**Kick-off: collaborative palletizing robot cell**

Small food and household-goods packers still stack cartons by hand. They lack room for a fenced robot, and they change lines every few weeks. We will build them a movable robot cell that takes closed cartons from their conveyor and stacks them on a pallet at either side.

**The work**
- Cartons are 200 to 400 mm on each side and weigh up to 20 kg. We need six a minute. Some must be turned on to another face before they are set down.
- Pallets are 1200 x 1000 x 150 mm, stacked to 2.1 m above the floor.
- The conveyor stops each carton half a metre beyond one end of the cell, with its top at up to 900 mm.
- Customers' own grippers must fit an ISO 9409-1-50-4-M6 face.

**The site**
- The body between the two pallets may be 900 mm wide and 2.2 m long.
- A fork truck moves the cell through 2.2 m gates. Forks are 60 mm thick and up to 600 mm across. The cell weighs at most 600 kg and must stand safely without floor bolts.
- It runs from one 230 V, 16 A circuit and air at 0.5 MPa, indoors at 5 to 40 °C, in cardboard dust.

**Safety**
- People walk beside it, so ISO 10218-1 applies. Every stop brings it to rest within 1 s.
- Neither a power cut nor a broken drive part may drop the arm. A stop must not drop the carton.

**Business**
- We plan 200 cells a year at a build cost of 18,000 dollars.
- We are a small machine builder, at home in sheet metal and machining. The budget allows four small metal moulds or dies in all, and two fitters build each cell.

The designer's answer:

## Heights that no fixed shoulder can serve

I lay the pallet's long side along the cell, starting 500 mm from its front. The farthest 200 mm carton then has its centre 645 mm along and 1290 mm out from the arm's turning axis, which is 1.44 m. Links of 800 and 765 mm, with the tool axis 158 mm beyond the wrist, reach 1723 mm.

Height decides the layout. The suction face hangs 316 mm below the wrist. To carry a 400 mm carton 50 mm over a 2.1 m stack, the wrist must be at 2866 mm. The tool axis runs 217 mm to one side of the turning axis, so 1426 mm of the reach lie in the links' plane. There the links rise only √(1565² − 1268²) = 917 mm, so the shoulder must stand at 1949 mm or more. For a 200 mm carton on a bare pallet the wrist is at 666 mm, and the shoulder may stand no higher than 1583 mm.

A fixed shoulder midway, at 1766 mm, would need links 114 mm longer in sum. The load alone would then add 22 N m, and the longer links more, to a joint that has only 47 N m in hand with the head level. So the arm stands on a lifting column with 600 mm of stroke. The drive keeps 10 mm clear of each end, which gives shoulder heights of 1438 to 2018 mm. Fully raised, the arm still reaches a carton whose top is 900 mm up on the conveyor, so there the lift need not move for every carton.

A four-axis arm would be cheaper, but it can't turn a carton on to another face. The arm has six axes.

## What each joint holds

At the shoulder, J2, the load gives 20 × 9.81 × 1.723 = 338 N m. Links, joints and head add about 411 (54 kg, centred 0.77 m out), and hose and harness 18. That makes about 768 N m. With the head tipped on edge it is about 812 if the load's centre lies at the pad. A carton 400 mm deep has its centre 200 mm further out, which adds up to 20 × 9.81 × 0.2 = 39 N m at J2 to J5.

The motor gives 9 N m, and 9 × 160 × 0.6 = 864 N m at the joint. The reducer's lasting limit is lower, so the joint is rated 815 N m, with 1100 at peak. The deep carton's 851 on edge is within the peak only. The reducer's crossed roller bearing carries the link. Its supplier has to confirm the tilting load, above all at J1, where it takes the arm's whole moment.

- J1 turns about a vertical axis and lifts nothing. It uses the same module, and 1100 N m has to accelerate the outstretched arm's 121 kg m² and the motor's rotor, which counts for 0.0035 × 160² = 90 at the joint: about 5 rad/s².
- J3 needs about 330 N m, or 375 on edge. It is rated 380, with 600 at peak for the deep carton's 414.
- J4 needs about 47 N m with the head level. On edge J4 needs 92 and J5 78. Both are rated 64, with 120 at peak. The deep carton takes them to about 131 and 117, so J4 falls short.
- J6 turns the level carton about a vertical axis, and shares the same small module.

The brakes hold 8 × 160 = 1280 N m at J1 and J2, 640 at J3 and 144 at the wrist.

## Six joints from three modules

Every joint is a hollow strain wave reducer, frameless motor, brake, two encoders and a round servo board. Cables outside the arm would catch on people, so power and signals pass through the hollow shafts. The 10 mm air line doesn't fit beside the cores in the wrist's 12 mm bore. It runs in a hose outside, which limits J1, J5 and J6.

Housings and elbow are sand-cast in A356, each round one core, and machined at the mouths. Die casting would need four large tools. Three of the budget's four small ones go to the PC-ABS joint covers, whose ribbed domes would be slow to machine. The fourth is the die for the heat sinks' extruded section.

The links are drawn 6061 tubes, 130 x 4 and 100 x 4, bonded and screwed to turned flanges. In the upper one 1100 N m makes about 30 MPa across the ring of countersinks.

## A lift that a broken belt can't drop

The column is 220 x 220 x 8 box section on two profile rails. I allow 2000 N m of tipping for weight, swing and stop together. The blocks stand 172 mm apart, so each carries 2000 / 0.172 / 2 = 5.8 kN. J1's full torque about the upright axis adds 1100 / 0.120 / 2 = 4.6 kN. The sum of 10.4 is within their rating of 17.8. Nothing is welded to the column, so its milled seats stay true; four tie rods clamp its end plates.

A belt hoist would be simpler, but a broken belt would drop the arm. A ball screw of 10 mm lead carries the column, and a 2:1 belt drives the screw. The motor gives 2.39 × 2 × 2π / 0.010 = 3.0 kN before losses, rated 2.6 kN, for about 1.67 kN of weight.

The screw can still run back, so it has its own 8 N m brake, worth 5.0 kN, and its own encoder. If the two encoders disagree, both lift brakes close. Neither brake would hold the column if the ball nut lost its balls, so a safety nut sits on its upper end. Its thread runs clear in the screw's until then. Its 25 mm are 2.5 turns, and on flanks 1 mm deep they bear 1670 / (2.5 × π × 25 × 1) = 8.5 N/mm². Left to run so, they would wear through. At a friction of 0.1 the sliding thread asks about 4.8 N m of the screw to lift, where the balls ask 3.0, so the controller stops the lift when steady lifting takes more than 4; to be tested. Rubber stops catch an overrun at each end.

## Standing without floor bolts

With the deep carton on edge, the outstretched arm at 120°/s pulls outward with about 380 N. With the lift up, that is 770 N m at the floor. Added to 851 N m of weight, it shifts the load of cell and carton, 520 kg, by 1620 / 5100 = 0.32 m. The plinth's own feet stand only 0.225 m from the centreline. Ballast would have to bring cell and carton to about 735 kg, over the limit.

So two legs slide out of a cross beam behind the pallets. The tipping line then passes 645 mm from the column's axis. For transport each leg slides in by 420 mm, until their inner ends are 12 mm apart.

The plinth is a welded frame under a 5 mm deck. Forks enter an opening 700 wide and 88 high. They first meet the deck's folded skirts, whose edges there lie 2 mm below the long beams.

## Cartons smaller than the head

The head is 400 x 200 mm with 28 ports. A centred 200 mm carton covers 12 of them: 12 × 1134 mm² × 0.06 N/mm² = 816 N, for 196 N of weight. The other 16 would leak, so each port has a ball that seats in the draught. Separate valves would mean 28 sets of wiring. The ejector draws 200 l/min, or 7 a port with all open; a ball should seat at about 5. On edge friction, at about 0.5, holds 12 × 1134 × 0.06 × 0.5 = 408 N, 2.1 times the weight where 2 is usual. Ports of 30 mm in the foam would hold only 255 N, 1.3 times the weight, so they are 38 mm wide. That friction is still to be measured, and whether the 6 mm of foam left between ports stand up and seal.

## Stops, power and dust

A stop first ramps all axes down, then closes the brakes, and after 1 s contactors cut the drives. The air valve stays as it was, so the carton is held. A socket takes a scanner or light curtain.

The cabinet, of folded 2 mm sheet, has a filter fan and a door with foam down both sides. A wall divides the electrics from the lift. Regulator and valve sit outside on the tower's back. An energy chain and a rigid conduit take cable and air up with the column.

## Building and service

Lift, joints, cabinet and head are built as separate units. The lift is bolted to the plinth, then come feet and legs, electrics, cabinet and arm, from the base outward. The joint covers close over the plugged harness, and the hose goes on last. Dowels keep each joint's zero when it is exchanged. With a tower side off and the column parked on a bolt, belt and screw brake can be reached.

## Against the brief

- **20 kg:** within every joint's lasting torque with the head level, but J2's 768 of 815 N m leaves only 6%, so the arm has to be weighed and the drive's efficiency measured. On edge the wrist works within its peak only, so it may turn a carton over but not hold it there. Turning is missed for 20 kg cartons deeper than about 280 mm, where J4 passes its peak. Turned about J5 instead, the deepest leaves only 3 N m. The wrist module needs the next larger reducer, motor and brake; J2 and J3, with 47 and 50 N m in hand with the head level, must be worked out anew for their weight. J2's 47 carry only 47 / (9.81 × 1.6) = 3 kg more at the wrist, catches included; beyond that J2 must grow too. Grip is to be tested, above all on edge and on small cartons, where 16 balls must seat.
- **Pallets, 2.1 m stack, conveyor:** met for reach with the head level, and 69 mm of shoulder height to spare. Setting turned cartons down, and whether the hose lets J1 swing to every corner of both pallets, are to be tested.
- **Six a minute:** to be tested with nobody near, since the arm slows for people, and with turned cartons too, since J2 runs at half speed while one is on edge.
- **Tool face:** met, with four M6 on a 50 mm circle, a 31.5 mm pilot and a 6 mm pin hole.
- **Body:** met, 780 of 900 mm wide over the pallet rails and 1912 of 2200 long with the switch handle.
- **Gates and forks:** met, 1932 of 2200 mm wide with the legs in, and 700 x 88 mm open for forks of 600 x 60.
- **Mass:** met as drawn, 500 of 600 kg; the parts still to be added must keep within the other 100.
- **Standing unbolted:** to be tested with a full-speed stop.
- **Stop within 1 s:** about 0.8 s for J2 at full reach and speed with the head level, 121 × 2.09 / (1100 − 768), to be tested. The rotor takes none of these 1100 N m: in a stop the reducer's friction helps the motor, which has enough left to slow its own rotor. With a deep 20 kg carton on edge J2 would take about 1.3 s from full speed, so the controller holds J2 to 60°/s, half its speed, whenever a carton is on edge: 1.3 / 2 = 0.65 s, to be tested. Missed there for the wrist, which has hardly any torque left to stop with; how fast the larger module may move a carton on edge has to be worked out with it. With 3 kg more at the wrist the level stop takes 129 × 2.09 / (1100 − 815) = 0.95 s, so the larger wrist module may need a cap there too. After a power cut the brakes alone stop the arm; their time, with the delay in closing, has to be worked out.
- **No drop:** missed for a broken reducer, since every joint's brake sits on the motor's side of it. J2 to J5 need spring-applied catches on the output side, which add weight and have to be worked out. The brakes are sized to hold after a power cut or a broken belt, the safety nut catches the column after a broken ball nut, and the carton holds while air lasts; to be tested. Missed too for a broken ball screw, since nothing else then holds the column: a catch between column and mast has to be added and worked out. Missed for the carton when the air supply fails: a bottle of compressed air, with a reducer and a non-return valve, must then take over and feed the ejector until the carton is let down by hand; its size has to be worked out. A receiver at line pressure would need hundreds of litres.
- **Beside people:** missed. Contact force is judged from motor current, without torque sensors. At J1's full speed the carton passes at 2.09 × 1.723 = 3.6 m/s, too fast for that to protect anyone. Every cell needs scanners, and a safe speed limit in the controller, that slow the arm until its touch does no harm before a person is in reach. That speed has to be worked out, and where scanners can stand so that pallets and stacks hide nobody. Stopping it instead would take at least 1.6 m/s of walking × 1 s = 1.6 m of empty floor beyond the arm, which these packers lack. To be tested to ISO 10218-1.
- **230 V, 16 A:** to be tested. Arm, lift and control supplies at full output make 3990 W, over the circuit's 3680, so the controller holds arm and lift together to 2900 W. With about a tenth lost in the supplies, the cell then draws (2900 + 240) / 0.9 = 3490 W.
- **Air at 0.5 MPa:** to be tested. An ejector rated for that pressure would leave nothing in hand for losses in regulator, valve and hose. This one is rated 0.4 MPa, which leaves 0.1, and must there draw the 200 l/min that seat the balls.
- **Heat and dust:** not shown. The supplies' loss of about 350 W, and the heat of drive and resistor, must be set against the fan's airflow at 40 °C; the door's unsealed top and foot are to be tested in dust.
- **18,000 dollars:** not costed; parts and labour have to be priced before release. Sand castings, folded sheet, shared modules and the absence of torque sensors serve it.
- **Two fitters, 200 cells a year:** open until the hours for one cell are worked out, and timed on the first.

The larger wrist module, the catches, the air bottle and the scanners with their speed limit are not in the model that follows, and all of them hold up its release.

The wrist's peak torque on edge is the weakest spot, and the suppliers must confirm the motor and reducer ratings. The arm can also reach its own tower, so the controller keeps it out.

design.py (build123d, millimetres) builds the pieces and their assembly, and ends with product, the parts list, where each made piece names the folder of its shop programs. Its other words: bodies: what moves as one, the first standing still; joins: how the copies of a body hold; joints: a tree, each at 0 in the pose drawn; stops: copies that meet at the end of a range; couples: gears, screws, belts and cables; cables: drawn only; order: each copy with the way it comes from, and how far; show: about six seconds of the product at work; beside: lies by the product; bends: pressed aside as the other moves; yearly: how many are made in a year; spec: the ratings, loads, sizes and flows of such a product; drives: what moves each axis; tools: tool points with their payload; tolerances: datums, sizes and fits that matter, by piece. Part 1 of 6:

FILE: design.py
"""Collaborative palletizer: a six-axis 20 kg arm with a foam suction head, on a lifting column behind a control cabinet."""

import math
from collections import defaultdict, namedtuple
from functools import cache

from build123d import *


# ---------------------------------------------------------------- pose and links
TURN, LEAN, DROOP = -20, 11.3, 29.7  # heading of the arm, upper link from upright, forearm below level
UPPER_ARM, FOREARM = 800, 765  # J2 to J3, J3 to J4
STROKE = 600  # of the lift
AXIS_X = 955  # J1 and the ball screw, from the plinth's front

# ---------------------------------------------------------------- plinth and legs
DECK_Z, DECK_T, DECK_HALF, DECK_END, SKIRT_Z = 195, 5, 330, 1770, 3
FORK_X, FORK_Z = (565, 1265), 88
FASCIA_T, BULKHEAD_T = 2, 6
FASCIA_SCREWS = [(y, z) for y in (-305, 305) for z in (30, 172)]
BEAM_W, BEAM_H, BEAM_WALL, BEAM_Y = 80, 100, 6, 225
FOOT_X, FOOT_ACCESS, PAD, PAD_T = (62, 1700), 58, 64, 20
CROSS, CROSS_WALL, CROSS_LENGTH = 110, 4, 1514
LEG, LEG_WALL, LEG_LENGTH, LEG_END = 100, 4, 900, 1326
LEG_BOLTS, LEG_HOLE, LEG_HOLE_AT, LEG_SCREWS, LEG_PLUG_T = (490, 700), 50, 70, 66, 10
SHOE_T, SHOE_TOE, SHOE_WING, SHOE_SET = 5, 60, 48, 3
LEG_STOW, LEG_STOP = 420, 730  # a leg slides in so far for transport; a screw under the cross beam runs in its slot and stops it at both ends
FOOT_D, SOLE_T = 60, 3  # four levelling feet under the plinth and one behind each shoe
KERB, KERB_X, KERB_Z, KERB_PLUG = (60, 30, 3), (840, 1750), 104, (3, 12)  # a rail on each skirt stops the pallet clear of the sensors
WELD_NUT = (17, 8)  # DIN 928 M10, in the legs and under the cross beam
GUARD_X, GUARD_HALF, GUARD_Z, GUARD_FLANGE, GUARD_SCREWS = (895, 1290), 110, 98, 28, (960, 1120)  # tray under the lift's belt
DECK_BUSH_AT, DECK_BUSH = (1360, 80), 30  # for the sensors' cable
SEAT_END, SEAT_W, SEAT_T = 1295, 72, 20  # bars under the deck that take the lift's bolts
SENSOR_X, SENSOR_Z = (1330, 1530), 132

# ---------------------------------------------------------------- cabinet and tower
SHEET = 2
TOP_Z, HALF, FRONT_X, BEVEL = 1170, 160, 12, 30
SLOPE, SLOPE_Z, LIP_Z = 42, 882, 824
CABINET_END, TOWER_SEAM, TOWER_END, SEAM = 820, 1077, 1300, 3
FLANGE, RETURN = 26, 14
FLANGE_Y = HALF + 17
CABINET_SCREWS, MIDDLE_SCREWS, REAR_SCREWS = (110, 430, 760), (860, 1040), (1120, 1260)
DOOR_HALF, DOOR_Z, DOOR_RETURN = 127, DECK_Z + 1, (214, 785)
PIVOT, PIVOT_Z, HINGE_T, HINGE_PIN, DOOR_SWING = (FRONT_X + 8, DOOR_HALF - 8), (200, 797), 5, (5, 12), 102  # the door's concealed hinges
SEAL_Z, SEAL_W = (DOOR_Z + 1, 872), 9  # foam down both sides of the door
BRIDGE_X, BRIDGE_H = 100, 100  # a channel across the cabinet carries the isolator behind its handle
TRUNK, TRUNK_Y, TRUNK_Z, TRUNK_END = (25, 100, 2), 131.5, (300, 900, 1040), 1100  # from the cabinet's rear wall past the column
ENTRY_T, ENTRY_WAYS, ENTRY_PITCH, ENTRY_HOLE = 20, 6, 15, 12  # the seal in each trunk's mouth
WIPER, TUBE_WIPER, WIPER_T = 246, 56, 5  # felt round the column and round the conduit, under the lid
LOCK_Y, LOCK_Z, LOCK_D, ISOLATOR_Z, FAN_Z = 84, 810, 19, 700, 315
VENT, VENT_HOLE, VENT_SCREWS, VENT_AT = 150, 124, 137, (565, 1045)
SCREEN, SCREEN_HOLE, SCREEN_SCREWS, SCREEN_AT = (180, 220), (156, 196), (168, 208), 268  # up the slope, across it
BUTTON_AT, BUTTON_Y, PANEL_HOLE = 100, (75, 25, -25, -75), 22.3
LAMP_X, LAMP_Y = 420, 100
PANEL_X, PANEL_Y, PANEL_TOP, PANEL_FOOT = (300, 790), 120, 985, 40  # the electrics' mounting panel
PANEL_SCREWS, PANEL_SCREW_Y, PANEL_STAYS = (340, 545, 750), 96, [(x, 968) for x in (360, 730)]
DinRail = namedtuple("DinRail", "x z length")
MAIN_RAIL, DC_RAIL, BACKUP_RAIL, DIN_END = DinRail(545, 900, 470), DinRail(520, 745, 200), DinRail(590, 600, 180), 11  # top-hat rails EN 60715, 35 x 7.5
HATCH_AT, HATCH, HATCH_LAP = (550, 680), (450, 880), 22  # the service opening in the far side
HATCH_FOAM, HANDLE, HANDLES = (3, 2), (120, 35, 10), [(HATCH_AT[0] + side * 150, 760) for side in (-1, 1)]  # its gasket as cut and as squeezed, and its handles
EARTH_AT, LUG_T, LUG_LENGTH, LOCK_WASHER, STUD_FLANGE = (340, 760), 0.8, 15, (4.3, 8, 0.5), 1
AIR_Y, AIR_Z, AIR_BUSH_Z, BRAKE_BUSH_AT, WALL_BUSH = 90, 450, 765, (60, 260), 16  # the air set and its line's way into the tower; the screw brake's leads in the rear wall: y and z
GLANDS = {"mains": (118, 270), "sensors": (80, 270), "valve": (-40, 720)}  # in the tower's back: y and z
SOCKETS, SOCKET_M12 = {"Guard socket": (-20, 900), "Line socket": (-60, 900), "Network socket": (-100, 900)}, 16  # M12 sockets, IEC 61076-2-101, and their panel thread
RELEASE_AT, SELECTOR_AT = (60, 1090), (105, 1090)  # the button that opens a brake

# ---------------------------------------------------------------- lift: all below the column's top
BED_X, BED_HALF, BED_T, BOLT_Y = (835, 1200), 143, 20, 129
BED_BOLTS = [(x, side * BOLT_Y) for x in (880, 1075, 1175) for side in (-1, 1)]
BED_Z = DECK_Z + BED_T
HAND_X, HAND_HALF = (900, 1077), 100  # an opening in bed and deck: the belt is seen and changed through it, with the tower's side off
PLATE_STOCK, GRIND = 20, 0.5  # of the column's two plates and the support plate, which are ground on both faces
GROUND_T = PLATE_STOCK - 2 * GRIND
COLUMN, COLUMN_WALL, COLUMN_Z, COLUMN_TOP, COLUMN_PIN = 220, 8, 290, 1195, (4, 24)
TAIL_X, TAIL_R = 60, 10  # below its foot plate only the column's back goes on, from so far behind the screw
ROD_X, ROD_Y, ROD_LENGTH = (-69, 37), 92, 835  # four tie rods clamp the column between its two plates
SKIM, MAST_SKIM, LANE_START = 2, 1.5, 40  # milled off the raw tubes; the rails' two lanes leave a shoulder between them
RAIL_Y, RAIL_Z, RAIL_LENGTH, RAIL_PITCH, RAIL_H = 60, 263, 890, 60, 30  # profile rail 20
BLOCK_Z, BLOCK_LENGTH, BLOCK_HOLES, BLOCK_FLANGE = (328, 500), 78, (53, 40), (63, 10)  # flanged blocks, tapped right through
BLOCK_X = AXIS_X + COLUMN / 2 - SKIM
RAIL_X = BLOCK_X + RAIL_H
RAIL_HOLES = [25 + RAIL_PITCH * k for k in range(15)]
MAST_W, MAST_D, MAST_WALL, MAST_CAP_T = 180, 100, 8, 10
PARK_AT, PARK_HOLE = (-25, 630), 17  # a bolt M16 through the mast, under the raised column, carries it while belt or brake is changed
STOP_RING, END_DISC_T = (38, 15), 5
MAST_TOP = RAIL_Z + RAIL_LENGTH
WINDOW = (186, 70)
NUT_Z, NUT_D, NUT_H, NUT_PCD, NUT_ANGLES = 375, 40, 98, 51, (0, 45, 135, 180, 225, 315)  # the height includes 25 of safety nut
LEAD, SCREW_D, SCREW_TOP = 10, 25, NUT_Z + NUT_H + STROKE + STOP_RING[1]
SUPPORT_PILOT, SUPPORT_PCD, SUPPORT_FLANGE, SUPPORT_DEPTH, SUPPORT_NUT = 57, 70, 22, 30, (30, 11)  # fixed support FK20 and its square lock nut
SUPPORT_PLATE, SUPPORT_BOLTS, SUPPORT_HOLE, SUPPORT_PIN = (90, 270), (66, 240), 11, (6, 40)  # it floats 1.5 each way on its screws until it is pinned
FITTING_WASHER, LARGE_WASHER = (9, 24, 3), (8.4, 24, 2)  # under the support plate, and on it (ISO 7093)
SUPPORT_Z = BED_Z + FITTING_WASHER[2] + GROUND_T
SLEEVE_Z, SCREW_Z = SUPPORT_Z - SUPPORT_DEPTH - 0.5, SUPPORT_Z + SUPPORT_FLANGE + 1.5
BUFFER, BUFFER_STUD, BUFFER_AT, BUFFER_POST = (50, 50), 28, (-16, 86), 40
SERVO_PILOT, SERVO_PCD = 70, 90  # servo frame 80
TEETH, BELT_PITCH, BELT_W, BELT_Z, BELT_SPAN = (48, 24), 5, 15, 167, 294.4  # HTD 5M, 770 long
SERVO_X, SHAFT_ENDS, KEY_Z = AXIS_X + BELT_SPAN, (17, 19), (BELT_Z - 10, BELT_Z + 15)  # in the two pulleys
KEYS = {17: (5, 5, 3), 19: (6, 6, 3.5), 24: (8, 7, 4)}  # DIN 6885, by the shaft: width, height, depth of the seat
MOTOR_PLATE, MOTOR_PLATE_T, MOTOR_SLIDE = 84, 10, (-7, 4)  # it slides in to take the belt, and out to tension it
MOTOR_BOLTS = [(SERVO_X + along * 22, side * BOLT_Y) for along in (-1, 1) for side in (-1, 1)]
SERVO_Z = DECK_Z + MOTOR_PLATE_T
JACK, JACK_LENGTH, JACK_Y, JACK_SCREW, END_WASHER = 12, 20, 85, 30, (6.6, 25, 3)  # two screws against the bed's end keep the belt taut
BRAKE_POSTS, BRAKE_POST, BRAKE_PLATE, BRAKE_PLATE_T = (70, 96), 35, (112, 116), 6  # the screw's own brake stands over its support
BRAKE_D, BRAKE_H, BRAKE_PCD, BRAKE_BORE = 103, 50, 90, 24
BRAKE_Z = SUPPORT_Z + BRAKE_POST + BRAKE_PLATE_T
BRAKE_KEY_Z, THREAD_Z = (BRAKE_Z + 2, BRAKE_Z + 22), BRAKE_Z + BRAKE_H + 2
MOUNT_D, MOUNT_T, MOUNT_SCREWS, MOUNT_DOWELS, TONGUE_END = 250, 20, 110, 160, 180
DUCT_X, DUCT_W, DUCT_H, DUCT_SCREWS, CONDUIT_X, HOSE_AT = (130, 300), 100, 54, (154, 30, 68), 265, (202, 29)  # from J1; the screws' middle and pitches
CONDUIT, CONDUIT_WALL, FITTING_M, FITTING_H, FITTING_FLOOR, LID_BUSH, LID_BUSH_RIM = 28, 1.5, 32, 20, 3, 44, 9  # the conduit is a straight tube that rises with the duct
CHAIN, CHAIN_INSIDE, CHAIN_R, CHAIN_END = (50, 22), (38, 16), 70, 36  # the energy chain from the mast to the conduit's foot, and the length of its end links
CHAIN_Z, BRACKET_Z, BRACKET = (480, 790), 535, (22, 48)  # where its moving and its fixed end link begin; the bracket on the conduit, its reach toward the mast and its width
ANCHOR_T, ANCHOR_SCREWS = 8, (44, 68)

# ---------------------------------------------------------------- arm
BASE_D, BASE_H, BASE_FLANGE_T, BASE_BORE, BASE_PCD = 196, 90, 20, 176, 224
LEDGE_BORE, LEDGE_T, LEDGE_PCD, LEDGE_SCREWS = 120, 10, 138, 6  # screws M8 from below draw J1's output flange down on to this ledge in the base
INLET_M, INLET_AT, INLET_NOSE, INLET_PLUG = 25, 44, 22, 62  # the base's connector: thread, height, and how far socket and plug stand out
INLET_RING, INLET_BORE, INLET_DEPTH = 23, 18, 12  # the thread that the plug's ring screws on to; the well for its contacts
BASE_Z = COLUMN_TOP + MOUNT_T
SLANT = 9  # of the seam between a housing and its cover
GAP, GASKET, GASKET_SHEET = 3, 1.2, 1.5  # seal gap at an output; a gasket as squeezed, and as cut
UPPER_TUBE, UPPER_WALL, FORE_TUBE, FORE_WALL, TUBE_LAP = 130, 4, 100, 4, 40
UPPER_CONE, FORE_CONE = 28, 10  # of the end flanges, from the neck to the tube
ELBOW_WALL, ELBOW_DOWN, ELBOW_SIDE = 6, 92, 105
STRAP_W, HOSE, HOSE_BEND = 24, 26, 60  # the last: the radius with which the hose leaves the upper link
UPPER_STRAPS, FORE_STRAPS = (330, 500, 635), (165, 315, 455, 665)  # the upper link's last strap leaves the hose room to bend round the flange

Socket = namedtuple("Socket", "d outside depth screws m pin")  # a neck's bore, the countersunk screws round it, and the dowel that clocks what it takes
SOCKET_L, SOCKET_M, SOCKET_F, SOCKET_S = Socket(160, 174, 20, 12, 6, (6, 16)), Socket(127, 143, 18, 12, 5, (6, 16)), Socket(90, 104, 18, 12, 5, (6, 16)), Socket(74, 86, 12, 8, 4, (5, 12))
SEAL_CORD = 3.53  # of the X-rings, AS568 series 200

Gear = namedtuple("Gear", "size od flange pcd screws m body depth out length bore shaft out_d out_pcd out_screws out_m in_d in_pcd in_m rated peak grams")
Motor = namedtuple("Motor", "od stack winding overhang gap_d bore rim slots poles torque rpm amps grams")  # winding, overhang: how far the end windings and the rotor stand past the stack
Tail = namedtuple("Tail", "name d flats bore bearing_od bearing_w tube tube_wall brake_d brake_h post_r m stud posts ring_d board_d board_hole notch lead_at notch_at core plug_r link_r tongue")  # tongue: of the cable plate; its outer face, its place across, its width
BIG = Tail("large", 30, 27.5, 24, 42, 7, 22, 2, 78, 23, 48, 4, 8, (30, 10, 20), 52, 124, 26, 13, 165, 165, 4.7, 50, 36, (33, 15, 10))
LITTLE = Tail("small", 20, 18.5, 15, 32, 7, 14, 1, 46, 14, 26.5, 3, 6, (20, 10, 25), 32, 73, 17, 7.5, 120, 152, 2.8, 28, 20.5, (22.5, 10, 6))
SCREW_TAIL = BIG._replace(name="screw", d=BRAKE_BORE, tube=BRAKE_BORE)  # the neck of the lift's ball screw, for its encoder
RATIO, EFFICIENCY, BOARD_T, EAR, PLATE_T = 160, 0.6, 1.6, 2, 1.5
TAIL_FLOAT, TAIL_PLAY = 1, 0.03  # the tail bearing may move so far each way in its seat; the shaft's tail is so much under the bores of brake and encoder ring
TONGUE_H, TONGUE_HEAD, TIE, TIE_Z, SIDES = 11, (2, 3.5), (2.5, 1), 4.5, {"in": -1, "out": 1}  # the cable plate's two tongues: their height, and how far their heads stand out and how high they are; a cable tie on each
POST_ANGLES, BRAKE_LEAD, BOARD_TURN = (60, 180, 300), 240, 30
PLUGS = {"bus in": -26, "bus out": 26, "link in": -26, "link out": 26, "motor": 120, "brake": 203, "motor encoder": 234, "output encoder": 270, "tool": 0,
         "plus": -37, "minus": -19, "wrist": 30}  # angles about the joint, from the neck; the last three on the large board only
BUS_AMPS, WRIST_AMPS, SAFE_AMPS, LOGIC_AMPS = 45, 15, 2, 1  # the fuses of the 48 V bus, of its branch to the wrist, of the safe rail and of the logic rail
LINK, PHASE_PITCH = 3.5, 14  # the lead for CAN, the safe rail and the logic rail; between the large board's motor terminals
RING_HUB, RING_PLAY, RING_SCREW, READER_H, TUBE_FLAT = 9, 0.1, 155, 5, 0.4  # of the output encoder: its hub under the reader, its play on the tube, the angle of its set screw, its height, the flat that the screw bears on
SINK_W, SINK_FOOT, SINK_SHOULDER, SINK_FACE, SINK_SCREWS, SINK_PAD = 50, (41, 56), 33, (18, 45), (12, 49.5), (4, 3.5)  # heat sink under the large board's bridge; its pad as cut and as squeezed


class Joint:
    """One size of joint. z runs from the reducer's seat toward the cover, the neck points along x."""

    def __init__(self, name, **sizes):
        self.__dict__.update(sizes, name=name)
        gear, motor, tail = self.gear, self.motor, self.tail
        self.input_z = gear.length - gear.out - 1
        self.stack_z = self.input_z + self.collar + motor.overhang
        self.hub_z = self.input_z + self.hub
        self.winding_z = self.stack_z + motor.stack + motor.winding
        self.floor_z = self.winding_z + self.winding_gap - self.groove
        self.bearing_z = self.floor_z + TAIL_FLOAT
        self.cup_z = self.bearing_z + tail.bearing_w + TAIL_FLOAT
        self.reader_z = self.cup_z + EAR + tail.posts[0]
        self.board_z = self.reader_z + BOARD_T + tail.posts[1]
        self.absolute_z = self.board_z + BOARD_T + tail.posts[2]
        self.plate_z = self.absolute_z + READER_H
        self.tube_z = 1.5 - gear.out - self.web
        self.peak_amps = gear.peak / RATIO / EFFICIENCY * motor.amps / motor.torque


LARGE = Joint("Large", d=200, wall=6, nose=108, neck_z=91, neck_end=130, blend=6, seam=169, top=205, band=26, rim=14, cover_wall=3, cover_m=4, cover_angles=(50, 130, 230, 310),
              neck=SOCKET_L, out=SOCKET_L, web=10, hub=30, collar=1.5, winding_gap=1.5, groove=5.5, cup_d=158, cup_m=4, cup_screws=6, lead=(61.8, 12), tail=BIG, brake_nm=8, seal=158.34,
              gear=Gear(45, 195, 16, 180, 18, 6, 160, 44, 32, 85, 52, 62, 134, 100, 12, 8, 70, 61, 4, 815, 1100, (6800, 2000, 860)),
              motor=Motor(142, 40, 6.5, 0.5, 110, 72, 3, 36, 42, 9, 3200, 55.1, (2150, 1600)))
MEDIUM = Joint("Medium", d=166, wall=5, nose=110, neck_z=61, neck_end=130, blend=5, seam=153, top=192, band=22, rim=13, cover_wall=3, cover_m=4, cover_angles=(50, 130, 230, 310),
               neck=SOCKET_F, out=SOCKET_M, web=10, hub=25, collar=3, winding_gap=3, groove=0, cup_d=125, cup_m=4, cup_screws=6, lead=(47, 11), tail=BIG, brake_nm=4, seal=126.59,
               gear=Gear(40, 160, 13, 146, 12, 6, 127, 38, 28, 74, 36, 44, 108, 84, 12, 6, 54, 45, 4, 380, 600, (3500, 1100, 480)),
               motor=Motor(110, 25, 6, 2, 83, 62, 2.6, 24, 28, 4, 3800, 29, (860, 480)))
SMALL = Joint("Small", d=100, wall=4, nose=55, neck_z=73, neck_end=66, blend=3, seam=130, top=159, band=15, rim=10, cover_wall=2.5, cover_m=3, cover_angles=(60, 180, 300),
              neck=SOCKET_S, out=SOCKET_S, web=7, hub=17, collar=3, winding_gap=3, groove=0, cup_d=73, cup_m=3, cup_screws=3, lead=(25.8, 5), tail=LITTLE, brake_nm=0.9, seal=72.62,
              gear=Gear(20, 95, 8, 86, 12, 3, 74, 25.5, 19, 51.5, 21, 26, 62, 46, 8, 4, 34, 29, 3, 64, 120, (938, 276, 120)),
              motor=Motor(60, 14, 4.5, 2, 45, 36, 1.8, 18, 20, 0.68, 4800, 6.2, (165, 66)))

# ---------------------------------------------------------------- tool
TOOL_D, TOOL_PCD, TOOL_PILOT, TOOL_COLLAR, TOOL_H = 63, 50, 31.5, 16, 30  # ISO 9409-1-50-4-M6
SPACER_D, SPACER_BORE, SPACER_H, SPACER_FOOT, SPACER_PCD, SPACER_T = 38, 22, 130, 84, 68, 8
HEAD, HEAD_T, HEAD_RIM, HEAD_CORNER = (400, 200), 30, 15, 6
HEAD_HUB, HEAD_FLOOR, HEAD_SHALLOW = (-48, 82), 4, 12  # between these x the middle stays thick; its floor elsewhere; the chamber's least depth
HEAD_SPINE, HEAD_RIB, HEAD_CHANNEL = 10, 5, 40  # ribs between the rows of ports bear the valve plate, and a channel across them joins the rows
VALVE_T, RETAINER_T, FOAM_T = 10, 2, 20
PORT_PITCH, PORT_D, BALL, BALL_CELL, CELL_MOUTH = (52, 44), 38, 5, 6.1, 11  # suction holes and their check valves
PORTS = [(PORT_PITCH[0] * i, PORT_PITCH[1] * (j - 1.5)) for i in range(-3, 4) for j in range(4)]
HEAD_SCREWS = [(PORT_PITCH[0] * i, side * (HEAD[1] - HEAD_RIM) / 2) for i in (-3.5, -1.5, 1.5, 3.5) for side in (-1, 1)]
SPINE_SCREWS = [(PORT_PITCH[0] * i, 0) for i in (-2.5, -0.5, 0.5, 2.5)]
HEAD_DOWEL = (36, 45)  # between spacer and head: radius and angle
EJECTOR_AT, EJECTOR, EJECTOR_SCREWS, SWITCH_AT = (62, -10), (30, 70, 20), 56, (135, 22)

# ---------------------------------------------------------------- the work
PALLET, PALLET_AT = (880, 850, 140), (1135, -820)
CARTON, CARTON_AT, CARTON_GAP, BOARD = (405, 280, 295), (1157, -800), (18, 5), 4

# ================================================================ features that many pieces share
UP = (Align.CENTER, Align.CENTER, Align.MIN)
DOWN = (Align.CENTER, Align.CENTER, Align.MAX)
X, Y, Z = Vector(1, 0, 0), Vector(0, 1, 0), Vector(0, 0, 1)
PITCH = {3: 0.5, 4: 0.7, 5: 0.8, 6: 1, 8: 1.25, 10: 1.5, 12: 1.75, 16: 2}
CLEAR = {3: 3.4, 4: 4.5, 5: 5.5, 6: 6.6, 8: 9, 10: 11, 12: 13.5}
CAP_HEAD = {3: 5.5, 4: 7, 5: 8.5, 6: 10, 8: 13, 10: 16, 12: 18}
KEY = {3: 2.5, 4: 3, 5: 4, 6: 5, 8: 6, 10: 8, 12: 10}
WASHERS, CLINCH = {6: (6.4, 12, 1.6), 8: (8.4, 16, 1.6), 10: (10.5, 20, 2), 12: (13, 24, 2.5)}, 5.4  # ISO 7089; the hole of a clinch nut M4
SUNK = 0.3  # a countersunk head on a round face lies so far under its crown
POINT = math.tan(math.radians(20))  # of a 140 degree drill

Drill = namedtuple("Drill", "at along d depth blind tap pitch thread bore bore_depth cone ream", defaults=(False, 0, 0, 0, 0, 0, 0, False))


def polar(r, angle, z=0):
    return Vector(r * math.cos(math.radians(angle)), r * math.sin(math.radians(angle)), z)


def circle(d, count, z, start=0):
    return [polar(d / 2, start + 360 * k / count, z) for k in range(count)]


def square(w, h, z=0, centre=(0, 0)):
    return [Vector(centre[0] + i * w / 2, centre[1] + j * h / 2, z) for i, j in ((-1, -1), (1, -1), (1, 1), (-1, 1))]


def plain(points, along, d, depth, **more):
    return [Drill(Vector(p), Vector(along), d, depth, **more) for p in points]


def clearance(points, along, m, depth, counterbore=0):
    return plain(points, along, CLEAR[m], depth, bore=(CAP_HEAD[m] + (0.5 if m == 3 else 1)) * bool(counterbore), bore_depth=counterbore)


def tapped(points, along, m, thread, blind=False, pitch=0):
    pitch = pitch or PITCH[m]
    return plain(points, along, round(m - pitch + 0.01, 1), thread + 3 * pitch * blind, blind=blind, tap=m, pitch=pitch, thread=thread)


def spokes(d, count, z, place=Location()):
    """Points round a cylinder, half a pitch off its x and y, each with the way to the axis."""
    return [(point(place, polar(d / 2, a, z)), way(place, -polar(1, a))) for a in ((k + 0.5) * 360 / count for k in range(count))]


def sunk_round(d, wall, count, m, z, place=Location()):
    return [Drill(at, along, CLEAR[m], wall + 0.5, cone=round(2.24 * m + 2 * SUNK, 2)) for at, along in spokes(d, count, z, place)]


def tapped_round(d, wall, count, m, z):
    return [h for at, along in spokes(d, count, z) for h in tapped([at], along, m, wall + 0.5)]


def point(place, p):
    return (place * Pos(p)).position


def way(place, v):
    return point(place, v) - place.position


def frame(origin, x, z):
    return Location(Plane(origin, x_dir=x, z_dir=z))


def chamfered(points):
    """Corners (a, b), or (a, b, size) where one is chamfered."""
    out = []
    for before, p, after in zip(points[-1:] + points[:-1], points, points[1:] + points[:1]):
        for q in (before, after) if len(p) > 2 else (None,):
            f = p[2] / math.dist(p[:2], q[:2]) if q else 0
            out.append((p[0] + f * (q[0] - p[0]), p[1] + f * (q[1] - p[1])) if q else p)
    return out


def outline(points, plane=Plane.XY):
    corners = chamfered(list(points))
    turn = sum(a[0] * b[1] - a[1] * b[0] for a, b in zip(corners, corners[1:] + corners[:1]))
    return plane * Face(Wire.make_polygon([(*p, 0) for p in (corners if turn > 0 else corners[::-1])]))


def section(profile):
    """Half section (radius, z) of a turned piece."""
    return outline(profile, Plane.XZ)


def ring(inner, outer, z0, z1):
    return section([(inner / 2, z0), (outer / 2, z0), (outer / 2, z1), (inner / 2, z1)])


def drill(holes, over=0.0):
    """Cuts the holes in the piece that is being built. Threads are plain, at their major diameter."""
    tools = []
    for h in holes:
        r, lift = h.d / 2, 1 if h.cone else over
        mouth = ([(h.cone / 2 + lift, lift), (r, r - h.cone / 2)] if h.cone else [(h.bore / 2, lift), (h.bore / 2, -h.bore_depth), (r, -h.bore_depth)] if h.bore
                 else [(h.tap / 2, lift), (h.tap / 2, -h.thread), (r, -h.thread)] if h.tap and h.blind else [(h.tap / 2 or r, lift)])
        tool = Solid.revolve(section([(0, lift), *mouth, (mouth[-1][0], -h.depth), (0, -h.depth - POINT * r * h.blind)]), 360, Axis.Z)
        tools.append(tool.moved(Location(Plane(h.at, z_dir=-h.along))))
    add(tools, mode=Mode.SUBTRACT)


def threads(holes):
    return [{"male": False, "d": h.tap, "pitch": h.pitch, "from": list(h.at), "to": list(h.at + h.along * h.thread)} for h in holes if h.tap]


def male(d, pitch, z0, z1):
    return [{"male": True, "d": d, "pitch": pitch, "from": [0, 0, z0], "to": [0, 0, z1]}]


def box_section(w, h, wall):
    with BuildSketch() as tube:
        RectangleRounded(w, h, 2 * wall)
        RectangleRounded(w - 2 * wall, h - 2 * wall, wall, mode=Mode.SUBTRACT)
    return tube.sketch


# Sheet metal: a blank lies on z = 0 and is folded about its bend lines, with an inner radius of one thickness (1.5 from 3 mm)
Blank = namedtuple("Blank", "sketch t bends base holes", defaults=((), (0, 0), ()))
Bend = namedtuple("Bend", "start end angle")


def bend_radius(t):
    return t if t < 3 else 1.5 * t


def k_factor(t):
    return 0.38 if t < 3 else 0.43


def allowance(t, angle=90):
    return math.radians(abs(angle)) * (bend_radius(t) + k_factor(t) * t)


def setback(t, angle=90):
    """From the corner of the outer faces to the bend line."""
    return (bend_radius(t) + t) * math.tan(math.radians(angle) / 2) - allowance(t, angle) / 2


def folded(blank):
    t, zones, solids = blank.t, [], []
    for bend in blank.bends:
        a, b = Vector(bend.start), Vector(bend.end)
        along = (b - a).normalized()
        half, more = Z.cross(along) * allowance(t, bend.angle) / 2, along * 0.01
        zones.append(Face(Wire.make_polygon([a - more - half, b + more - half, b + more + half, a - more + half])))
    flats = blank.sketch.cut(*zones).faces() if zones else blank.sketch.faces()
    nearest = lambda p: min(flats, key=lambda f: f.distance_to(p))
    todo, left = [(nearest(Vector(blank.base)), Location())], list(blank.bends)
    while todo:
        flat, place = todo.pop()
        solids.append(Solid.extrude(flat, Z * t).moved(place))
        for bend, side in [(bend, side) for bend in left for side in (1, -1)]:
            a, b = Vector(bend.start), Vector(bend.end)
            out = Z.cross(b - a).normalized() * side
            half = out * allowance(t, bend.angle) / 2
            if bend in left and flat.distance_to((a + b) / 2 - half) < 0.01:
                left.remove(bend)
                hinge = Axis(a - half + Z * (t + bend_radius(t) if bend.angle > 0 else -bend_radius(t)), out.cross(Z) * math.copysign(1, bend.angle))
                edge = Face(Wire.make_polygon([a - half, b - half, b - half + Z * t, a - half + Z * t]))
                solids.append(Solid.revolve(edge, abs(bend.angle), hinge).moved(place))
                swing = Pos(hinge.position) * Location((0, 0, 0), hinge.direction, abs(bend.angle)) * Pos(-hinge.position - half * 2)
                todo.append((nearest((a + b) / 2 + half), place * swing))
    return solids[0].fuse(*solids[1:], tol=1e-5) if solids[1:] else solids[0]


def sheet_piece(blank):
    with BuildPart() as piece:
        add(folded(blank))
        if blank.holes:
            drill(blank.holes)
    return piece.part


def turned_piece(profile, holes=()):
    with BuildPart() as piece:
        revolve(section(profile), Axis.Z)
        if holes:
            drill(holes)
    return piece.part


def punch(points, d):
    """Round holes in the sketch that is being drawn."""
    with Locations(*[tuple(p)[:2] for p in points]):
        Circle(d / 2, mode=Mode.SUBTRACT)


# ================================================================ joint housings and covers
def egg_arcs(s):
    """The oval of a cover: round at the back, drawn out toward the neck, where the cables pass. Radii of its nose and flanks, and where the nose's centre lies."""
    r, nose = s.d / 2, 0.35 * s.d
    centre = s.nose - nose
    return nose, (centre**2 + r**2 - nose**2) / (2 * (r - nose)), centre


def egg(s, z, inset=0):
    nose, flank, centre = egg_arcs(s)
    r = s.d / 2
    meet = Vector(centre, 0) + Vector(centre, flank - r).normalized() * (nose - inset)
    with BuildSketch(Plane.XY.offset(z)) as shape:
        with BuildLine():
            ThreePointArc((0, r - inset), (inset - r, 0), (0, inset - r))
            RadiusArc((0, inset - r), (meet.X, -meet.Y), inset - flank)
            ThreePointArc((meet.X, -meet.Y), (s.nose - inset, 0), meet)
            RadiusArc(meet, (0, r - inset), inset - flank)
        make_face()
    return shape.sketch


def girth(s, angle, swell=1):
    """Radius of the oval at an angle from the neck; swell = 0 gives the circle."""
    nose, flank, centre = egg_arcs(s)
    ray, r = polar(1, angle), s.d / 2
    if ray.X <= 0:
        return r
    reach = lambda along, offset, radius: along + math.sqrt(max(along**2 - offset**2 + radius**2, 0))
    on_flank = reach(abs(ray.Y) * (r - flank), flank - r, flank)
    on_nose = on_flank * ray.X > centre * flank / (flank - nose)
    return r + swell * ((reach(ray.X * centre, centre, nose) if on_nose else on_flank) - r)


def oval(s, z, inset=0, swell=1):
    return Wire([Edge.make_spline([polar(girth(s, a, swell) - inset, a, z) for a in range(180, 540, 15)], periodic=True, parameters=list(range(25)))])


def barrel(s, inset=0):
    """Round at the output, oval at the cover."""
    levels = [-12 + (s.top + 24) * k / 10 for k in range(11)]
    share = [min(max((z - 8) / (s.seam - 35), 0), 1) for z in levels]
    return Solid.make_loft([oval(s, z, inset, f * f * (3 - 2 * f)) for z, f in zip(levels, share)])


def seam_plane(s, lift=0):
    return Plane((0, 0, s.seam + lift), x_dir=(math.cos(math.radians(SLANT)), 0, math.sin(math.radians(SLANT))), z_dir=(-math.sin(math.radians(SLANT)), 0, math.cos(math.radians(SLANT))))


def seam_z(s, x):
    return s.seam + x * math.tan(math.radians(SLANT))


def neck_frame(s):
    """On the neck's end face, z outward."""
    return frame((s.neck_end, 0, s.neck_z), Z, X)


@cache
def housing_outside(s):
    """Longer at all three ends than the finished housing."""
    with BuildPart() as body:
        add(barrel(s))
        with BuildSketch(Plane(neck_frame(s)).offset(8)):
            Circle(s.neck.outside / 2)
        extrude(amount=-s.neck_end - 8)
        fillet(body.edges(Select.NEW), s.blend)
    return body.part


@cache
def housing_room(s):
    """What the sand core leaves free, with 3 mm of stock in both seats; it runs on past the three ends."""
    with BuildPart() as duct:
        with BuildSketch(Plane(neck_frame(s)).offset(45)):
            Circle(s.neck.d / 2 - 3)
        extrude(amount=-s.neck_end - 45)
        Cylinder(s.d / 2, s.band, align=UP, mode=Mode.SUBTRACT)
    with BuildPart() as room:
        add(barrel(s, s.wall))
        split(bisect_by=Plane.XY.offset(s.band), keep=Keep.TOP)
        split(bisect_by=seam_plane(s, -s.rim), keep=Keep.BOTTOM)
        add(duct.part)
        extrude(egg(s, s.seam - s.rim - 22, s.rim), amount=110, dir=Z)
        with Locations((0, 0, -45)):
            Cylinder(s.gear.body / 2 - 3, 46 + s.band, align=UP)
    return room.part


def cover_screws(s):
    return [polar(girth(s, a) - s.rim / 2, a) for a in s.cover_angles]


def socket_holes(socket, place, outside=0):
    """The countersunk screws, and at +x the dowel, which is pressed into this wall."""
    outside = outside or socket.outside
    wall, z = (outside - socket.d) / 2, -socket.depth / 2
    return sunk_round(outside, wall, socket.screws, socket.m, z, place) + plain([point(place, (outside / 2, 0, z))], way(place, -X), socket.pin[0] - 0.02, wall + 0.5, ream=True)


Notch = namedtuple("Notch", "width inner tip floor")  # its flanks run in to the radius inner; it is open at the height tip


def dowel_notch(socket, mouth, tip, inner=0):
    """In what a socket takes, at +x. It is open to the spigot's tip: the dowel clocks the piece, and leaves its depth to the seating face."""
    d, length = socket.pin
    return Notch(d + 0.02, inner or socket.outside / 2 - SUNK - length, tip, mouth - socket.depth / 2 + d / 2 + 1)


def notched_piece(profile, holes, notch):
    reach = max(p[0] for p in profile)
    with BuildPart() as piece:
        revolve(section(profile), Axis.Z)
        drill(holes)
        with BuildSketch(Plane.XY.offset(notch.tip)):
            with Locations((notch.inner + reach / 2, 0)):
                SlotCenterToCenter(reach, notch.width)
        extrude(amount=notch.floor - notch.tip, mode=Mode.SUBTRACT)
    return piece.part


def socket_room(socket):
    return section([(0, 1), (socket.d / 2 + 1.8, 1), (socket.d / 2, -0.8), (socket.d / 2, -socket.depth), (0, -socket.depth)])


def reducer_holes(s):
    return tapped(circle(s.gear.pcd, s.gear.screws, 0, 180 / s.gear.screws), Z, s.gear.m, 2 * s.gear.m + 3, blind=True)


def cover_holes(s):
    return tapped([p + Z * seam_z(s, p.X) for p in cover_screws(s)], -Z, s.cover_m, s.rim + 2)


def make_housing(s):
    with BuildPart() as housing:
        add(housing_outside(s))
        split(bisect_by=Plane.XY, keep=Keep.TOP)
        split(bisect_by=seam_plane(s), keep=Keep.BOTTOM)
        split(bisect_by=Plane(neck_frame(s)), keep=Keep.BOTTOM)
        add(housing_room(s), mode=Mode.SUBTRACT)
        revolve(section([(0, -1), (s.gear.body / 2 + 1.8, -1), (s.gear.body / 2, 0.8), (s.gear.body / 2, s.band + 1), (0, s.band + 1)]), Axis.Z, mode=Mode.SUBTRACT)
        revolve(neck_frame(s) * socket_room(s.neck), Plane(neck_frame(s)).location.z_axis, mode=Mode.SUBTRACT)
        drill(reducer_holes(s) + cover_holes(s) + socket_holes(s.neck, neck_frame(s)), over=1)
    return housing.part


COVER_DRAFT = 1.5


def cover_seat(s):
    """Height at which the cover's screws bear."""
    return s.top - 2 * s.cover_m


def cover_solid(s, inset=0):
    """The cover's outside, or with an inset its room; it runs on below the seam."""
    low, high, crease = s.seam - 30, s.top - inset, 0.62 * s.nose
    with BuildPart() as dome:
        extrude(egg(s, low, inset + (low - s.seam) * math.tan(math.radians(COVER_DRAFT))), amount=high - low, taper=COVER_DRAFT)
        fillet(dome.faces().sort_by(Axis.Z)[-1].edges(), round(s.d / 28) + 1 - inset)
        split(bisect_by=Plane((crease, 0, high), z_dir=(0.2, 0, 1)), keep=Keep.BOTTOM)  # the nose falls toward the neck
    return dome.part


@cache
def cover_outside(s):
    pitch, depth, notch = 0.1 * s.nose, s.cover_wall / 3, CAP_HEAD[s.cover_m] + 1
    with BuildPart() as cover:
        add(cover_solid(s))
        for x in (pitch * (k + 0.6) for k in range(6)):  # grooves between the ribs
            groove = [(x + side * (0.06 * pitch + 1.5 * rise), s.top - depth + rise) for side, rise in ((-1, 0), (1, 0), (1, depth + 0.3), (-1, depth + 0.3))]
            extrude(outline(groove, Plane.XZ), s.d, both=True, mode=Mode.SUBTRACT)
        for p, angle in zip(cover_screws(s), s.cover_angles):
            with BuildSketch(Plane.XY.offset(cover_seat(s))):
                with Locations(Pos(p) * Rot(0, 0, angle) * Pos(s.rim, 0)):
                    SlotCenterToCenter(2 * s.rim, notch)
            extrude(amount=20, taper=-2, mode=Mode.SUBTRACT)
    return cover.part


@cache
def cover_room(s):
    """The inside of the cover, with the bores of its screw bosses."""
    roof, r = cover_seat(s) - s.cover_wall, CLEAR[s.cover_m] / 2
    with BuildPart() as room:
        add(cover_solid(s, s.cover_wall))
        with Locations(*[p + Z * (s.seam - 32) for p in cover_screws(s)]):
            Cone(r + 2.6, r + 3.4, s.top - s.seam + 32, align=UP, mode=Mode.SUBTRACT)
            Cone(r + 0.8, r + 0.15, roof - s.seam + 32, align=UP)
    return room.part


def make_cover(s):
    with BuildPart() as cover:
        add(cover_outside(s))
        split(bisect_by=seam_plane(s, GASKET), keep=Keep.TOP)
        add(cover_room(s), mode=Mode.SUBTRACT)
        drill(clearance([p + Z * cover_seat(s) for p in cover_screws(s)], -Z, s.cover_m, s.cover_wall + 1))
    return cover.part


def blank_cover_gasket(s):
    stretch = 1 / math.cos(math.radians(SLANT))
    rim = lambda inset: [(p.X * stretch, p.Y) for p in (polar(girth(s, a) - inset, a) for a in range(180, 540, 15))]
    with BuildSketch() as gasket:
        for inset, mode in ((0.3, Mode.ADD), (s.rim, Mode.SUBTRACT)):
            with BuildLine():
                points = rim(inset)
                for k in range(0, 24, 2):
                    ThreePointArc(points[k], points[k + 1], points[(k + 2) % 24])
            make_face(mode=mode)
        punch([(p.X * stretch, p.Y) for p in cover_screws(s)], s.cover_m + 1)
    return Blank(gasket.sketch, GASKET_SHEET)


def make_cover_gasket(s):
    return sheet_piece(blank_cover_gasket(s))


# ================================================================ made pieces inside a joint
def clamp_ring(s):
    """Holds the reducer's flange down, hides it, and gives the seal its running face."""
    g, end = s.gear, GAP - s.gear.out
    profile = [(g.body / 2 + 0.3, end), (s.d / 2, end, 1.5), (s.d / 2, -1, 0.4), (g.od / 2 + 0.05, -1, 0.4), (g.od / 2 + 0.05, -g.flange), (g.body / 2 + 0.3, -g.flange, 0.5)]
    return profile, clearance([h.at + Z * end for h in reducer_holes(s)], Z, g.m, -end - g.flange, counterbore=g.m + 0.5)


def make_clamp_ring(s):
    return turned_piece(*clamp_ring(s))


def ledge_screws(z):
    """Between the radial screws of a large output flange, and clear of its notch."""
    return circle(LEDGE_PCD, LEDGE_SCREWS, z, 180 / LEDGE_SCREWS)


def output_flange(s):
    g, socket, tube = s.gear, s.out, s.tail.tube
    face, web, end = -g.out, -g.out - s.web, -g.out - socket.depth
    rim, pocket = socket.d / 2 - 0.02, (g.out_pcd - CAP_HEAD[g.out_m]) / 2 - 3
    profile = [(tube / 2 - s.tail.tube_wall, web, 1), (pocket, web), (pocket, end, 0.5), (rim, end, 0.8), (rim, face + 2.5, 0.5), (g.out_d / 2 + 0.02, face + 2.5, 0.5), (g.out_d / 2 + 0.02, face),
               (tube / 2 + 0.04, face, 0.5), (tube / 2 + 0.04, s.tube_z), (tube / 2 - s.tail.tube_wall, s.tube_z)]
    return profile, (clearance(circle(g.out_pcd, g.out_screws, end), Z, g.out_m, socket.depth, counterbore=web - end)
                     + [h for at, along in spokes(socket.d, socket.screws, (face + end) / 2) for h in tapped([at], along, socket.m, 3 * socket.m - 4, blind=True)]
                     + (tapped(ledge_screws(end), Z, 8, 12, blind=True) if s is LARGE else []))


def output_notch(s):
    return dowel_notch(s.out, -s.gear.out, -s.gear.out - s.out.depth)


def make_output_flange(s):
    return notched_piece(*output_flange(s), output_notch(s))


def cable_tube_length(s):
    return s.plate_z + PLATE_T - s.tube_z


def tube_flat(s):
    """Along the tube: where the flat for the encoder's set screw begins and ends."""
    middle = s.absolute_z + 2.5 - RING_HUB - s.tube_z
    return middle - 3, middle + 3


def make_cable_tube(s):
    """Turns with the output: it keeps the harness off the rotor, and carries the absolute encoder's ring."""
    start, end = tube_flat(s)
    with BuildPart() as tube:
        revolve(ring(s.tail.tube - 2 * s.tail.tube_wall, s.tail.tube, 0, cable_tube_length(s)), Axis.Z)
        with Locations((s.tail.tube / 2, 0, start)):
            Box(2 * TUBE_FLAT, s.tail.tube, end - start, align=UP, mode=Mode.SUBTRACT)
    return tube.part


def rotor_shaft(s):
    g, t, z = s.gear, s.tail, s.input_z
    seat, pilot, bore, free = s.motor.bore / 2 - 0.02, g.bore / 2 - 0.01, t.bore / 2, (t.d - TAIL_PLAY) / 2
    journal = t.d / 2 + 0.004  # k5
    profile = [(bore, z - 4, 0.5), (pilot, z - 4, 0.5), (pilot, z), (seat + 2, z, 0.3), (seat + 2, z + s.collar), (seat, z + s.collar), (seat, s.hub_z, 0.5), (t.d / 2 + 1.4, s.hub_z), (t.d / 2 + 1.4, s.bearing_z),
               (journal, s.bearing_z), (journal, s.cup_z), (free, s.cup_z + 0.8), (free, s.reader_z - 2, 0.4), (bore, s.reader_z - 2, 0.3)]
    return profile, clearance(circle(g.in_pcd, 6, z), Z, g.in_m, s.hub_z - z)


def make_rotor_shaft(s):
    profile, holes = rotor_shaft(s)
    with BuildPart() as shaft:
        revolve(section(profile), Axis.Z)
        drill(holes)
        with Locations(*[(0, side * (s.tail.flats / 2 + 5), s.cup_z + 1) for side in (-1, 1)]):  # two flats drive the brake's hub
            Box(s.tail.d, 10, 50, align=UP, mode=Mode.SUBTRACT)
    return shaft.part


def cup_screws(s, z):
    return circle((s.cup_d + s.motor.od) / 2, s.cup_screws, z, 30)


def posts(tail, z):
    return [polar(tail.post_r, a, z) for a in POST_ANGLES]


def winding_groove(s):
    """In the cup's floor, for the end winding of a long stator: its two diameters, its mouth and its bottom."""
    return s.motor.gap_d, s.motor.od - 2 * s.motor.rim + 1.2, s.floor_z, s.floor_z + s.groove


def stator_cup(s):
    """Holds the stator on the reducer's back; its floor is the rear flange, with the tail bearing and the brake.
    The wave generator fixes the shaft endways, so the bearing's outer ring floats in a plain bore."""
    m, t, floor = s.motor, s.tail, s.cup_z - s.floor_z
    bore, step, seat = m.od / 2 + 0.02, winding_groove(s)[1] / 2, t.bearing_od / 2
    profile = [(bore, s.gear.depth, 0.5), (s.cup_d / 2, s.gear.depth, 0.4), (s.cup_d / 2, s.cup_z, 0.4), (seat, s.cup_z, 0.5), (seat, s.floor_z, 0.3),
               (step, s.floor_z), (step, s.stack_z + m.stack), (bore, s.stack_z + m.stack)]
    return profile, (clearance(cup_screws(s, s.cup_z), -Z, s.cup_m, s.cup_z - s.gear.depth) + tapped(posts(t, s.cup_z), -Z, t.m, floor)
                     + plain([polar(s.lead[0], t.lead_at, s.cup_z)], -Z, s.lead[1], floor - s.groove) + tapped([point(SINK, p) for p in sink_screws(s.cup_z)], -Z, 4, floor) * (t is BIG))


def make_stator_cup(s):
    profile, holes = stator_cup(s)
    with BuildPart() as cup:
        revolve(section(profile), Axis.Z)
        if s.groove:
            revolve(ring(*winding_groove(s)), Axis.Z, mode=Mode.SUBTRACT)
        drill(holes)
    return cup.part

SINK = Rot(0, 0, BOARD_TURN)  # it lies as the board does: y toward the bridge
SINK_TOP = EAR + sum(BIG.posts[:2]) + BOARD_T - SINK_PAD[1]


def sink_screws(z):
    return [Vector(side * SINK_SCREWS[0], SINK_SCREWS[1], z) for side in (-1, 1)]


def heat_sink():
    """Stands on the stator cup and reaches over brake and encoder: it takes the bridge's heat to the reducer and the housing."""
    (inner, outer), (near, far), under = SINK_FOOT, SINK_FACE, EAR + BIG.posts[0] + BOARD_T + 1
    profile = [(inner, 0), (outer, 0), (outer, SINK_SHOULDER), (far, SINK_SHOULDER), (far, SINK_TOP), (near, SINK_TOP), (near, under), (inner - 11, under), (inner, BIG.brake_h + 2)]
    return profile, clearance(sink_screws(SINK_SHOULDER), -Z, 4, SINK_SHOULDER)


def make_heat_sink():
    profile, holes = heat_sink()
    with BuildPart() as sink:
        extrude(outline(profile, Plane.YZ), SINK_W / 2, both=True)
        drill(holes)
    return sink.part


def make_thermal_pad():
    with BuildPart() as pad:
        with Locations((0, SINK_FACE[0], 0)):
            Box(SINK_W, 17, SINK_PAD[0], align=(Align.CENTER, Align.MIN, Align.MIN))
    return pad.part


def spider(tail, hub, hole):
    """A disc with an arm to each of the three posts."""
    with BuildSketch() as disc:
        Circle(hub / 2)
        with PolarLocations(tail.post_r / 2, 3, POST_ANGLES[0]):
            SlotCenterToCenter(tail.post_r, 2 * tail.m + 3)
        Circle(hole / 2, mode=Mode.SUBTRACT)
        punch(posts(tail, 0), CLEAR[tail.m])
    return disc.sketch


def blank_cable_plate(tail):
    """Two T-shaped tongues stand up from its lip, one for the cores that come and one for those that go on. A tie round each takes their pull and twist."""
    (face, y, w), (ear, head), back = tail.tongue, TONGUE_HEAD, setback(PLATE_T)
    line = face - back
    root, tip = line - allowance(PLATE_T) / 2 - 1.5, line + TONGUE_H - back
    flank = [(root, w / 2), (tip - head, w / 2), (tip - head, w / 2 + ear, 0.5), (tip, w / 2 + ear, 1)]
    with BuildSketch() as plate:
        add(spider(tail, tail.ring_d + 4, tail.tube + 4))
        add(outline([(tail.tube / 2 + 3, -y - w / 2), (root, -y - w / 2), (root, y + w / 2), (tail.tube / 2 + 3, y + w / 2)]))
        for side in SIDES.values():
            add(outline([(p[0], side * y + edge * p[1], *p[2:]) for edge in (-1, 1) for p in flank[::-edge]]))
    bends = [Bend((line, side * y - w / 2), (line, side * y + w / 2), 90) for side in SIDES.values()]
    return Blank(plate.sketch, PLATE_T, bends, (-tail.ring_d / 2, 0))


def make_cable_plate(tail):
    return sheet_piece(blank_cable_plate(tail))


def bundle_depth(tail):
    """From a tongue's face to the middle of the link lead, which lies on the two power cores."""
    return tail.core / 2 + math.sqrt((tail.core + LINK) ** 2 - tail.core**2) / 2


def make_cable_tie(tail):
    """Drawn pulled tight round its tongue and the three cores, with its end cut off. The tongue's outer face lies on x = 0."""
    (width, t), half, depth = TIE, tail.tongue[2] / 2, bundle_depth(tail) + LINK / 2
    loop = [(-PLATE_T, half), (0.7 * tail.core, half), (depth, LINK / 2)]
    with BuildPart() as tie:
        with BuildSketch():
            inside = add(outline(loop + [(x, -y) for x, y in loop[::-1]]))
            offset(amount=t)
            add(inside, mode=Mode.SUBTRACT)
        extrude(amount=width)
        with Locations((-PLATE_T - t, 0, width / 2)):  # its head
            Box(3, 4.5, 4.5, align=(Align.MAX, Align.CENTER, Align.CENTER))
    return tie.part


def tube_bush(tail):
    """z = 0 under the cable plate. Its lip keeps the harness off the tube's edge."""
    r, lip, top = tail.tube / 2, tail.tube / 2 - tail.tube_wall, PLATE_T + 2
    return [(r + 0.15, -BOARD_T, 0.3), (r + 4, -BOARD_T, 0.3), (r + 4, 0), (r + 2.05, 0), (r + 2.05, top, 0.5), (lip, top, 0.8), (lip, PLATE_T + 0.5), (r + 0.15, PLATE_T + 0.5)]


def make_tube_bush(tail):
    return turned_piece(tube_bush(tail))


def board_notches(tail):
    """Ways for the leads."""
    return [polar(tail.board_d / 2, a - BOARD_TURN) for a in (tail.notch_at, BRAKE_LEAD)]


def board_holes(tail):
    return plain([polar(tail.post_r, a - BOARD_TURN, BOARD_T) for a in POST_ANGLES], -Z, {3: 3.2, 4: 4.3}[tail.m], BOARD_T)


def board_outline(tail):
    with BuildSketch() as board:
        Circle(tail.board_d / 2)
        punch(board_notches(tail), tail.notch)
        Circle(tail.board_hole / 2, mode=Mode.SUBTRACT)
    return board.sketch


def make_servo_board(tail):
    with BuildPart() as board:
        extrude(board_outline(tail), BOARD_T)
        drill(board_holes(tail))
    return board.part


# ================================================================ bought pieces inside a joint
def reducer_case_holes(s):
    return tapped(cup_screws(s, s.gear.depth), -Z, s.cup_m, 11)


def make_reducer_case(s):
    g = s.gear
    profile = [(g.out_d / 2 + 0.45, GAP - g.out), (g.body / 2, GAP - g.out, 0.8), (g.body / 2, -g.flange), (g.od / 2, -g.flange, 0.4), (g.od / 2, 0, 0.4), (g.body / 2 - 0.02, 0), (g.body / 2 - 0.02, g.depth, 0.5),
               (s.motor.od / 2, g.depth), (s.motor.od / 2, g.depth + 2, 0.4), (g.in_d / 2 + 0.45, g.depth + 2), (g.in_d / 2 + 0.45, g.depth - 8), (g.shaft / 2 + 0.45, g.depth - 8), (g.shaft / 2 + 0.45, -2), (g.out_d / 2 + 0.45, -2)]
    return turned_piece(profile, clearance([h.at for h in reducer_holes(s)], -Z, g.m, g.flange) + reducer_case_holes(s))


def reducer_output_holes(s):
    return tapped(circle(s.gear.out_pcd, s.gear.out_screws, -s.gear.out), Z, s.gear.out_m, 2 * s.gear.out_m)


def make_reducer_output(s):
    g = s.gear
    return turned_piece([(g.shaft / 2 + 0.45, -g.out), (g.out_d / 2, -g.out, 0.5), (g.out_d / 2, -2.3), (g.shaft / 2 + 0.45, -2.3)], reducer_output_holes(s))


def reducer_input_holes(s):
    return tapped(circle(s.gear.in_pcd, 6, s.input_z), -Z, s.gear.in_m, 1.5 * s.gear.in_m)


def make_wave_generator(s):
    g = s.gear
    return turned_piece([(g.bore / 2, 1 - g.out), (g.shaft / 2, 1 - g.out), (g.shaft / 2, g.depth - 7.6), (g.in_d / 2, g.depth - 7.6), (g.in_d / 2, s.input_z), (g.bore / 2, s.input_z, 0.3)], reducer_input_holes(s))


def make_stator(s):
    m = s.motor
    inner, outer = m.gap_d / 2 + 1.3, m.od / 2 - m.rim
    with BuildPart() as stator:
        revolve(ring(m.gap_d, m.od, 0, m.stack), Axis.Z)
        revolve(section([(inner, -m.winding, 1.3), (outer, -m.winding, 1.3), (outer, m.stack + m.winding, 1.3), (inner, m.stack + m.winding, 1.3)]), Axis.Z)  # potted end windings
        with PolarLocations(m.gap_d / 2, m.slots):
            Box(2, 1.2, m.stack, align=UP, mode=Mode.SUBTRACT)
    return stator.part


def make_rotor(s):
    m = s.motor
    with BuildPart() as rotor:
        revolve(ring(m.bore, m.gap_d - 1.2, -m.overhang, m.stack + m.overhang), Axis.Z)
        with Locations((0, 0, -m.overhang)), PolarLocations(m.gap_d / 2, m.poles):  # between the magnets
            Box(5, 0.5, m.stack + 2 * m.overhang, align=UP, mode=Mode.SUBTRACT)
    return rotor.part


def make_bearing_ring(tail, inner):
    land, pitch_r, ball_r = tail.d + 0.32 * (tail.bearing_od - tail.d), (tail.d + tail.bearing_od) / 4, 1.6
    with BuildPart() as race:
        revolve(ring(tail.d, land, 0, tail.bearing_w) if inner else ring(land + 0.2, tail.bearing_od, 0, tail.bearing_w), Axis.Z)
        with Locations((0, 0, tail.bearing_w / 2)):
            Torus(pitch_r, ball_r + 0.05, mode=Mode.SUBTRACT) if inner else Torus(pitch_r, ball_r)
    return race.part


def make_brake_body(tail):
    r, bore = tail.brake_d / 2, tail.d / 2 + 3.5
    with BuildPart() as body:
        extrude(spider(tail, tail.brake_d + 2, 2 * bore), EAR)
        revolve(section([(r - 2, EAR), (r, EAR), (r, tail.brake_h, 1), (bore, tail.brake_h), (bore, EAR + 3.4), (r - 2, EAR + 3.4)]), Axis.Z)
    return body.part


def make_brake_disc(tail):
    with BuildPart() as disc:
        revolve(section([(0, 1), (tail.d / 2 + 3, 1), (tail.d / 2 + 3, EAR + 0.2), (tail.brake_d / 2 - 3, EAR + 0.2), (tail.brake_d / 2 - 3, EAR + 3.2), (tail.d / 2 + 3, EAR + 3.2), (tail.d / 2 + 3, tail.brake_h + 1), (0, tail.brake_h + 1)]), Axis.Z)
        with BuildSketch():
            Circle(tail.d / 2)
            Rectangle(tail.d, tail.flats + 0.06, mode=Mode.INTERSECT)
        extrude(amount=tail.brake_h + 1, mode=Mode.SUBTRACT)
    return disc.part


def encoder_ring(tail, bore, hub, holes=(), neck=0):
    """Its magnetic face lies at z = -2, under the reader; a neck reaches into the reader's bearing."""
    top = [(bore / 2 + 2, -2), (bore / 2 + 2, neck), (bore / 2, neck)] if neck else [(bore / 2, -2)]
    return turned_piece([(bore / 2, -hub, 0.3), (bore / 2 + 3, -hub), (bore / 2 + 3, -4), (tail.ring_d / 2, -4), (tail.ring_d / 2, -2), *top], holes)


def make_motor_encoder_ring(tail):
    return encoder_ring(tail, tail.d, EAR + tail.posts[0] - tail.brake_h - 1)


def ring_holes(tail):
    return tapped([((tail.tube + RING_PLAY) / 2 + 3, 0, 2.5 - RING_HUB)], -X, 3, 3.5)


def make_output_encoder_ring(tail):
    return encoder_ring(tail, tail.tube + RING_PLAY, RING_HUB, ring_holes(tail), READER_H - BOARD_T - 0.4)


def make_output_encoder_reader(tail):
    """Its own bearing holds the ring true to the sensor and at its gap, and steadies the tube's tail."""
    with BuildPart() as reader:
        extrude(spider(tail, tail.ring_d + 2, tail.tube + 4 + 2 * RING_PLAY), READER_H)
        with Locations((0, 0, READER_H)):  # room for the tube's bush
            Cylinder(tail.tube / 2 + 4.5, BOARD_T + 0.4, align=DOWN, mode=Mode.SUBTRACT)
        with Locations(Rot(0, 0, BRAKE_LEAD) * Pos(tail.ring_d / 2 - 2.5, 0)):
            Box(4, 5, 1.6, align=DOWN)
    return reader.part


def make_encoder_reader(tail):
    with BuildPart() as reader:
        extrude(spider(tail, tail.ring_d + 2, tail.tube + 9), BOARD_T)
        with Locations(Rot(0, 0, BRAKE_LEAD) * Pos(tail.ring_d / 2 - 2.5, 0)):  # the sensor, 0.4 over the ring
            Box(4, 5, 1.6, align=DOWN)
    return reader.part


def make_joint_seal(s):
    """X-ring, drawn as sold: it is stretched on to the output flange, and squeezed 15 % between the socket's rim and the clamp ring."""
    with BuildPart() as seal:
        with BuildSketch(Plane.XZ):
            with Locations(((s.seal + SEAL_CORD) / 2, GAP / 2)):
                RectangleRounded(SEAL_CORD, SEAL_CORD, 0.2 * SEAL_CORD)
                with PolarLocations(0.7 * SEAL_CORD, 4):
                    Circle(0.3 * SEAL_CORD, mode=Mode.SUBTRACT)
        revolve(axis=Axis.Z)
    return seal.part


def make_cable_bush(hole, wall, rim=1.5):
    """Snaps into a plate whose upper face lies on z = 0."""
    r = hole / 2
    return turned_piece([(r - 2, -wall, 0.4), (r, -wall, 0.3), (r, 0), (r + rim, 0), (r + rim, 1), (r - 2, 1, 0.4)])


def make_standoff(m, length, stud):
    with BuildPart() as post:
        with BuildSketch():
            RegularPolygon(CAP_HEAD[m] / 2, 6, major_radius=False)
        extrude(amount=length)
        Cylinder(m / 2, stud, align=DOWN)
        drill(tapped([Z * length], -Z, m, max(8, 2 * m)))
    return post.part
